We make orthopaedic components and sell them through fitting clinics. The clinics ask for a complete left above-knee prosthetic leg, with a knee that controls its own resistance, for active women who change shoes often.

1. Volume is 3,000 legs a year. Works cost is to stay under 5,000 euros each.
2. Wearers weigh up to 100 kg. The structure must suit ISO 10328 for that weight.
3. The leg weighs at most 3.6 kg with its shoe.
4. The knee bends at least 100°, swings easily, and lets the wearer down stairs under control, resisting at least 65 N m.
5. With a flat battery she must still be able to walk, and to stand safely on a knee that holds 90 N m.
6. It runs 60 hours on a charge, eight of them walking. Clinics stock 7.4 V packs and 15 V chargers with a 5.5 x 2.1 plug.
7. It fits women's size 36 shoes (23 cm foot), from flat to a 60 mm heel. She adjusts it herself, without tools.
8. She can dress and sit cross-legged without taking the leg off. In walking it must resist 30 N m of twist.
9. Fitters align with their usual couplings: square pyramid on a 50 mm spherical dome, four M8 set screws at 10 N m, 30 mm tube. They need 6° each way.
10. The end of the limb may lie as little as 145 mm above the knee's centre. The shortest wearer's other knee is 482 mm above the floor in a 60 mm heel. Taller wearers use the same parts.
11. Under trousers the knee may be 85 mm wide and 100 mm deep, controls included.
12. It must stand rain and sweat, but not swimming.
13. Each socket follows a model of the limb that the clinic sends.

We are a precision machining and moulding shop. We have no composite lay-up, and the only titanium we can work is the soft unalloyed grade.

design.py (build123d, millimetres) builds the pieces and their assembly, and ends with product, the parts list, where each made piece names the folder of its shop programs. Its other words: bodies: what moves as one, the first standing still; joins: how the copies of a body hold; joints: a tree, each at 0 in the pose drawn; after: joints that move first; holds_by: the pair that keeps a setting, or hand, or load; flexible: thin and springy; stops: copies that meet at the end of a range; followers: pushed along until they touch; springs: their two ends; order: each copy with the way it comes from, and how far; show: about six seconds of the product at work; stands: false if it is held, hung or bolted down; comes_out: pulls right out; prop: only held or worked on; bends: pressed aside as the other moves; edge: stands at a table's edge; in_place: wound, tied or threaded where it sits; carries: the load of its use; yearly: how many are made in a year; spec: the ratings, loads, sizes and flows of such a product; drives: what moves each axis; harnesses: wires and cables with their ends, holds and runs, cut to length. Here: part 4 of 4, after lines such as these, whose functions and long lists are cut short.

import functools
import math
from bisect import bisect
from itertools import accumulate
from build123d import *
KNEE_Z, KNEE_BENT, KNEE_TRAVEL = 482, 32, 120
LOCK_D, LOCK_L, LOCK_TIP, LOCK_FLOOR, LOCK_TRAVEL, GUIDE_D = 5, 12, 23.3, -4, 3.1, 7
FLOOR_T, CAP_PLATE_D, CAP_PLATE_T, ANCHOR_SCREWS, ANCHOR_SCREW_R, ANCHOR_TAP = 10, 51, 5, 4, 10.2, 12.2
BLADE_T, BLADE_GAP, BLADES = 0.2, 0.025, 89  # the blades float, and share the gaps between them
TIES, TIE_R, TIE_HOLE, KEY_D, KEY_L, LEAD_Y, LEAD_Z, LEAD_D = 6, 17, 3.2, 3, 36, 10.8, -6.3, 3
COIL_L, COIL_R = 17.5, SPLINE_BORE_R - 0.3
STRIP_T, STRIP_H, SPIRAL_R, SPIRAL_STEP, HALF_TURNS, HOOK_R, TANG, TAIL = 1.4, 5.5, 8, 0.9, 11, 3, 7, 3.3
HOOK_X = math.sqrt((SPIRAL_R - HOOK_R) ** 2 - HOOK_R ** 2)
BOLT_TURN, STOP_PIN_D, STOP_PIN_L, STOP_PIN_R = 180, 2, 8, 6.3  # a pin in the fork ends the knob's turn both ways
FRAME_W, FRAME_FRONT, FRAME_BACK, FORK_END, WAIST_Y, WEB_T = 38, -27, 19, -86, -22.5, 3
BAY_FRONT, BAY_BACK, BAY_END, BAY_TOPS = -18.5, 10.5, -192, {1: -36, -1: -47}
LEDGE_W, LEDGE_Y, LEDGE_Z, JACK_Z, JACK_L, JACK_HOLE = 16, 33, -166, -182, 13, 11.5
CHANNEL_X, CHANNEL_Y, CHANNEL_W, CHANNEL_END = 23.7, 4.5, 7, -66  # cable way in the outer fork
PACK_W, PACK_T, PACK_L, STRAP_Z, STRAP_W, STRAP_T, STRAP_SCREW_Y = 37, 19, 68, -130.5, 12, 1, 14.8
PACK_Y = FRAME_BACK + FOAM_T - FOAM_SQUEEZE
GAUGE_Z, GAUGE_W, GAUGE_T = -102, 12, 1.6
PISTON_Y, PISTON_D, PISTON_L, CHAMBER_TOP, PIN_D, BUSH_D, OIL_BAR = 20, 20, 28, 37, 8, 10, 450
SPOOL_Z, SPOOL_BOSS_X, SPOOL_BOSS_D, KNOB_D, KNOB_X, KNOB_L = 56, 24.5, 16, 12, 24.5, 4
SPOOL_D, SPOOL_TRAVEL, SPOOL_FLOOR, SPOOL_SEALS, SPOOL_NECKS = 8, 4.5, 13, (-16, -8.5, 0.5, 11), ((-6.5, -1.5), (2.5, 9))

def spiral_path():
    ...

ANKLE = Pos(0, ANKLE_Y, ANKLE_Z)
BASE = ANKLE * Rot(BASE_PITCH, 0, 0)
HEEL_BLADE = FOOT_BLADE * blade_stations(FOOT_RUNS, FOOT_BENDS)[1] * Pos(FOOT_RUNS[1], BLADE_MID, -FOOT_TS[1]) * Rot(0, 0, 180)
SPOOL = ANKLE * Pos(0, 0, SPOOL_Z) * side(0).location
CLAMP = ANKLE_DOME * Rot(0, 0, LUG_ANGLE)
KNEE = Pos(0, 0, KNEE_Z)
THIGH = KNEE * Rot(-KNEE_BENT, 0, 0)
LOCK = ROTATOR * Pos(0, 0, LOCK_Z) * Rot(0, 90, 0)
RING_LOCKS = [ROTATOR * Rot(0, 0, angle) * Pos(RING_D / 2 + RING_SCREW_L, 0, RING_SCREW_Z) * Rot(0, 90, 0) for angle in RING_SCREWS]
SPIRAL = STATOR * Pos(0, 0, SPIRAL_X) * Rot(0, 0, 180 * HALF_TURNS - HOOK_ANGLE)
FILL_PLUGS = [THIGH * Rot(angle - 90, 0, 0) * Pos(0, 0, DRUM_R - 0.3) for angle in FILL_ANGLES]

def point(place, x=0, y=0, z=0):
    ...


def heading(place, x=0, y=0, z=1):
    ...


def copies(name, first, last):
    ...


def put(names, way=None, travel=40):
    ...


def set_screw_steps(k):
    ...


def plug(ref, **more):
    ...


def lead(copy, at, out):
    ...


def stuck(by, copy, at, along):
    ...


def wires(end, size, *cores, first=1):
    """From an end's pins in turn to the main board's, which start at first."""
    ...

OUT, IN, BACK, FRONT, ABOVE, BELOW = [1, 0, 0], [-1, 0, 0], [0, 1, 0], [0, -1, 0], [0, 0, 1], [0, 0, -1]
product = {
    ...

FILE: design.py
    "followers": [
        {"joint": "front piston", "between": ["Piston-1", "Ankle pin-1"], "toward": -1},
        {"joint": "rear piston", "between": ["Piston-2", "Ankle pin-2"], "toward": -1},
        {"joint": "lock pin", "between": ["Lock pin-1", "Button guide-1", "Button stem-1", "Rotator body-1"], "toward": -1},
        {"joint": "detent", "between": ["Detent ball-1", "Lock shaft-1"], "toward": -1},
    ],
    "bends": [["Bumper-1", "Drum-1"]],
    "springs": [
        {"copy": "Spool spring-1", "from": ["ankle", point(SPOOL, z=SPOOL_FLOOR)], "to": ["spool", point(SPOOL, z=KNOB_X)]},
        {"copy": "Lock spring-1", "from": ["rotator head", point(LOCK, z=LOCK_FLOOR)], "to": ["lock pin", point(LOCK, z=LOCK_TIP - LOCK_L)]},
        {"copy": "Assist spring-1", "from": ["shin", point(SPIRAL, *(spiral_path() @ 1))], "to": ["drum", point(SPIRAL, HOOK_X - TANG)]},
    ],
    # Rails: VSYS, 7.4 V 2.8 A from the pack through F1 (3.5 A); VCHG, 15 V 0.5 A (32 V at most) from a mains adapter through F2; +3V3, 40 mA from U1,
    # which the side button switches on and off. Off, the knee draws 40 uA. VANGLE, 3.3 V 10 mA from U7, and VGAUGE, 8 mA from +3V3 through Q7, are off at rest.
    # U6 charges the pack from VCHG with 0.67 A to 8.38 V, and only while the pack's thermistor reads 0 to 40 C.
    # Brake coil: the bridge Q2 to Q5 and the coil leads. Its thermistor warns at 55 C and derates it from 65; its fuse opens at 92.
    # Knee angle: an I2C bus of its own, and the angle cable. Strain bridges: U2, U3 and the gauge leads. Pack and its thermistor: the battery lead.
    # Button, motion sensor, sounder, vibrator, lamps and radio sit on the main board. No wire crosses a joint.
    "harnesses": [
        {"name": "Angle cable", "after": "Sensor screw-2",
         "ends": {"sensor": {"board": "Sensor board-1", "ref": "J1"}, "main": plug("J5")},
         "holds": {"way": stuck("tape", "Outer fork-1", (CHANNEL_X + 1, CHANNEL_Y - 1.5, -32), BELOW)},
         "runs": [["sensor", 20, "way", 45, point(KNEE, 23.5, 0, -55), "main"]],
         "wires": wires("sensor", "AWG30", ("GND", "black", 0.01), ("VANGLE", "red", 0.01), ("ASDA", "blue", 0.001), ("ASCL", "yellow", 0.001))},
        {"name": "Coil leads", "after": "Sensor screw-2",
         "ends": {"coil": lead("Coil-1", (COIL_L / 2, LEAD_Y, LEAD_Z), OUT), "main": plug("J3", fitted_in_place=True)},
         "holds": {"way": stuck("tape", "Outer fork-1", (CHANNEL_X + 1, CHANNEL_Y + 2.8, -42), BELOW)},
         "runs": [["coil", 52, point(KNEE, 18, LEAD_Y, LEAD_Z), point(KNEE, 23, 7, -13), point(KNEE, 23.5, 4.6, -21), "way",
                   38, point(KNEE, 24, 4.5, -65), "main"]],
         "wires": [*wires("coil", "AWG24", ("COILA", "white", 2.7), ("COILB", "red", 2.7)),
                   ["HEAT", "coil.3", "main.3", "AWG30 PTFE yellow", 0.001], ["GND", "coil.4", "main.4", "AWG30 PTFE black", 0.001]]},
        {"name": "Battery lead", "after": "Sensor screw-2",
         "ends": {"pack": lead("Battery-1", (12, PACK_Y + PACK_T / 2, STRAP_Z + PACK_L / 2), ABOVE), "main": plug("J1")},
         "holds": {"edge": stuck("glue", "Shin frame-1", (FRAME_W / 2 + 1.2, FRAME_BACK - 2, -91), FRONT)},
         "runs": [["pack", 26, "edge", 23, "main"]],
         "wires": wires("pack", "AWG22", ("VBAT", "red", 2.8), ("NTC", "yellow", 0.001), ("GND", "black", 2.8))},
        {"name": "Gauge leads", "after": "Sensor screw-2",
         "ends": {"front": lead("Strain gauge-1", (GAUGE_W / 2, WAIST_Y - 1, GAUGE_Z - 3), OUT),
                  "rear": lead("Strain gauge-2", (GAUGE_W / 2, FRAME_BACK + 1, GAUGE_Z - 3), OUT), "main": plug("J4")},
         "holds": {"front wall": stuck("glue", "Shin frame-1", (14, WAIST_Y - 1, GAUGE_Z - 3), OUT),
                   "rear wall": stuck("glue", "Shin frame-1", (14, FRAME_BACK + 1, GAUGE_Z - 3), OUT)},
         "runs": [["front", 8, "front wall", 34, point(KNEE, 23, WAIST_Y + 4, GAUGE_Z - 4), "main"],
                  ["rear", 8, "rear wall", 37, point(KNEE, 23, FRAME_BACK - 4, GAUGE_Z - 4), "main"]],
         "wires": [wire for end, first in (("front", 1), ("rear", 5)) for wire in wires(
             end, "AWG30", ("VGAUGE", "red", 0.004), (end.upper() + "+", "green", 0.001), (end.upper() + "-", "white", 0.001),
             ("GND", "black", 0.004), first=first)]},
        {"name": "Charge lead", "after": "Sensor screw-2",
         "ends": {"jack": {**lead("Charge jack-1", (0, LEDGE_Y - JACK_L, JACK_Z), FRONT), "by": "solder"}, "main": plug("J2")},
         "holds": {"wall": stuck("glue", "Shin frame-1", (14, BAY_BACK + 3, JACK_Z + 8), ABOVE)},
         "runs": [["jack", 29, point(KNEE, 5, 9, JACK_Z - 2), "wall", 25, point(KNEE, 20, 8, -163), "main"]],
         "wires": wires("jack", "AWG26", ("VCHG", "red", 0.5), ("GND", "black", 0.5))},
    ],
    "order": [
        put("Foot blade-1"),
        put("Ankle base-1", heading(BASE)), *[put(copies(name, 1, 2), heading(BASE, z=-1), 25) for name in ("Base washer", "Base bolt")],
        put("Heel bumper-1", heading(BASE, z=-1), 25),
        put("Heel blade-1", heading(HEEL_BLADE, z=-1)), *[put(copies(name, 1, 2), heading(HEEL_BLADE, z=-1), 30) for name in ("Blade washer", "Blade bolt")],
        put(copies("Blade washer", 3, 4), heading(HEEL_BLADE), 15), put(copies("Blade nut", 1, 2), heading(HEEL_BLADE), 15),
        put(copies("Ankle pin", 1, 2), OUT),
        {"group": "spool", "steps": [put("Spool-1"), put("Spool spring-1", IN, 50), *[put(f"Spool seal-{k}", IN, 45) for k in (4, 3, 2, 1)]]},
        *[{"group": f"piston {k}", "steps": [put(f"Piston-{k}"), {"put": [f"Back-up ring-{k}"], "in_place": "opened"},
                                             put(f"Piston seal-{k}", ABOVE, 10)]} for k in (1, 2)],
        {"group": "pyramid", "steps": [put("Pyramid-1"), put("Accumulator-1", BELOW, 15), put("Reserve seal-1", BELOW, 15)]},
        {"group": "ankle", "steps": [put("Ankle housing-1"), put("Ankle bush-1", IN), put("Check valve-1", ABOVE, 25), put("Relief valve-1", BELOW, 45),
                                     put("@spool", OUT, 60), put("Spool clip-1", FRONT, 15), put("@piston 1", BELOW), put("@piston 2", BELOW),
                                     put("@pyramid", ABOVE, 15), put("Key pin-1", ABOVE, 15)]},
        put("@ankle", ABOVE), put("Ankle pin-3", OUT), put("Fill washer-1", BACK, 15), put("Fill screw-1", BACK, 15),
        {"put": ["Foot shell-1"], "in_place": "opened"},  # drawn on over the toe blade and levered over the heel with a shoehorn
        put("Tube adapter-2", ABOVE), *set_screw_steps(0),
        {"group": "pylon", "steps": [put("Pylon-1"), put("Tube adapter-1", ABOVE), put("Tube clamp-1", BELOW, 15),
                                     put("Pinch screw-1", heading(CLAMP, 1, 0, 0), 20)]},
        put("@pylon", ABOVE),
        {"group": "stator", "steps": [put("Inner spline-1"), put(copies("Spline dowel", 1, 2), OUT), put("Side plate-1", IN), put("Core-1", OUT),
                                      put("Coil-1", OUT)]},
        {"group": "drum", "steps": [put("Drum-1"), put("Pyramid post-1", heading(THIGH), 15), put("Key pin-3", heading(THIGH), 15),
                                    put("Fluid seal-1", IN, 20), put("Crown bar-1", heading(THIGH), 15)]},
        *[{"group": f"{name.lower()} fork", "steps": [put(f"{name} fork-1"), put([f"Bearing inner ring-{k}", f"Bearing outer ring-{k}"], way, 20)]}
          for k, name, way in ((1, "Inner", OUT), (2, "Outer", IN))],
        {"group": "frame", "steps": [put("Shin frame-1"), put(copies("Fork dowel", 1, 2), IN, 15), put(copies("Fork dowel", 3, 4), OUT, 15),
                                     put("Bumper-1", ABOVE, 10), put("Lock shaft-1", IN),
                                     put(["Detent plunger-1", "Detent ball-1"], BACK, 20), put("Main board-1", OUT), put(copies("Board screw", 1, 4), OUT)]},
        {"group": "sensor arm", "steps": [put("Sensor arm-1"), put("Magnet-1", IN, 10)]},
        {"group": "knee", "steps": [
            put("@frame"), put("@drum", ABOVE, 60), put("@inner fork", IN), put(copies("Fork screw", 1, 4), IN, 20), put("@stator", OUT, 60),
            *[put(f"{'Inner' if k % 2 else 'Outer'} blade-{k // 2 + 1}", OUT) for k in range(BLADES)],
            put("Side plate-2", OUT), put("Fluid seal-2", OUT),
            put("@outer fork", OUT), put("Lead grommet-1", OUT, 20), put(copies("Tie screw", 1, TIES), OUT, 50), put(copies("Fork screw", 5, 8), OUT, 20),
            *[put(f"Fluid plug-{k + 1}", heading(place), 10) for k, place in enumerate(FILL_PLUGS)],
            put("Pyramid-2", BELOW, 15), put("Key pin-2", BELOW, 15), put("Stop pin-1", IN, 15),
            put("Strain gauge-1", FRONT, 10), put(["Strain gauge-2", "Charge jack-1", "Battery pad-1"], BACK),
            put("Battery-1", BACK), put("Battery strap-1", BACK), put("Strap screw-1", IN, 15), put("Strap screw-2", OUT, 15),
            put("Sensor board-1", OUT, 15), put(copies("Sensor screw", 1, 2), OUT, 15),
            put("Sensor gasket-1", OUT, 15), put("Sensor lid-1", OUT, 15), put(copies("Lid screw", 3, 4), OUT, 15),
            put("@sensor arm", OUT, 15), put(copies("Arm screw", 3, 4), OUT, 15),
            put("Assist spring-1", IN, 15), put("Spring gasket-1", IN, 15), put("Spring lid-1", IN, 15), put(copies("Lid screw", 1, 2), IN, 15),
            put("Spring arm-1", IN, 15), put(copies("Arm screw", 1, 2), IN, 15),
            {"put": ["Deck gasket-1"], "in_place": "opened"},  # stretched over the frame
            put("Outer cover-1", OUT), put("Inner cover-1", IN), put(copies("Cover screw", 1, 2), IN, 25),
            put("Front cover-1", FRONT), put(["Cover screw-5", *copies("Horn screw", 1, 2)], FRONT, 20), put(copies("Floor screw", 1, 2), BELOW, 25),
            put("Rear cover-1", BACK, 60), put(copies("Cover screw", 3, 4), BACK, 30), put("Jack cap-1", BACK, 15), put("Light pipe-1", BACK),
            put("Knee pad-1", FRONT, 20), put("Side button-1", OUT, 20), put("Lock knob-1", IN, 20), put("Knob screw-1", IN, 20)]},
        put("@knee", ABOVE), *set_screw_steps(1),
        {"group": "rotator button", "steps": [put("Button guide-1"), put("Button stem-1", heading(LOCK, z=-1), 20),
                                              put("Rotator button-1", heading(LOCK), 15)]},
        {"group": "rotator head", "steps": [put("Rotator head-1"), put("Pyramid post-2", heading(THIGH), 15), put("Key pin-4", heading(THIGH), 15)]},
        {"group": "rotator", "steps": [
            put("Rotator body-1"), put("Thrust washer-1", heading(THIGH)), put("@rotator head", heading(THIGH)),
            put("Thrust washer-2", heading(THIGH)), put("Rotator ring-1", heading(THIGH)),
            *[put(f"Ring screw-{k + 1}", heading(place), 10) for k, place in enumerate(RING_LOCKS)],
            put("Lock spring-1", heading(LOCK)), put("Lock pin-1", heading(LOCK)), put("@rotator button", heading(LOCK), 15)]},
        put("@rotator", heading(THIGH)), *set_screw_steps(2),
        {"put": ["Rotator boot-1"], "in_place": "opened"},  # stretched over the button and the bowl
        {"group": "socket", "steps": [
            put("Socket base-1"), put("Anchor-1", heading(THIGH, z=-1)), put("Socket seal-1", heading(THIGH)), put("Anchor plate-1", heading(THIGH)),
            put(copies("Anchor screw", 1, ANCHOR_SCREWS), heading(THIGH, z=-1)), put("Socket-1", heading(THIGH, z=-1), 290),
            put("Socket receiver-1", heading(THIGH, z=-1)),
            put("Pinch screw-2", heading(THIGH, 0, 1, 0)), put("Air valve-1", IN, 20)]},
        put("@socket", heading(THIGH)), *set_screw_steps(3), put("End pad-1", heading(THIGH), 290), put("Liner-1", heading(THIGH), 300),
        {"put": ["Sandal-1", "Sandal buckle-1"], "in_place": "tied"},  # slipped on and buckled
    ],
    "show": [
        {"move": {"knee": -KNEE_BENT}, "seconds": 0.8},
        {"move": {"knee": 30}, "seconds": 0.7},
        {"move": {"knee": -KNEE_BENT}, "seconds": 0.7},
        {"move": {"knee lock": BOLT_TURN}, "seconds": 0.3},
        {"move": {"knee lock": 0, "heel button": SPOOL_TRAVEL}, "seconds": 0.3},
        {"move": {"ankle": 20, "knee": 80}, "seconds": 1.2},
        {"move": {"ankle": 0, "knee": 0}, "seconds": 1},
        {"move": {"heel button": 0, "rotator button": LOCK_TRAVEL}, "seconds": 0.2},
        {"move": {"rotator": 360}, "seconds": 1.5},
        {"move": {"rotator button": 0}, "seconds": 0.2},
    ],
    "stands": False,  # it is worn
    "carries": [{"on": ["Anchor plate-1"], "newtons": 1000}],
    "spec": {"grams": 3600, "volts": 7.4, "run_hours": 60, "loads": [{"in": "Ankle housing-1", "bar": OIL_BAR}],
             "flows": [{"of": "oil", "bar": OIL_BAR, "in": point(ANKLE, 0, -PISTON_Y, CHAMBER_TOP), "out": point(ANKLE, 0, PISTON_Y, CHAMBER_TOP),
                        "open": {"heel button": SPOOL_TRAVEL}, "shut": {"heel button": 0}, "bore": 1}]},
}
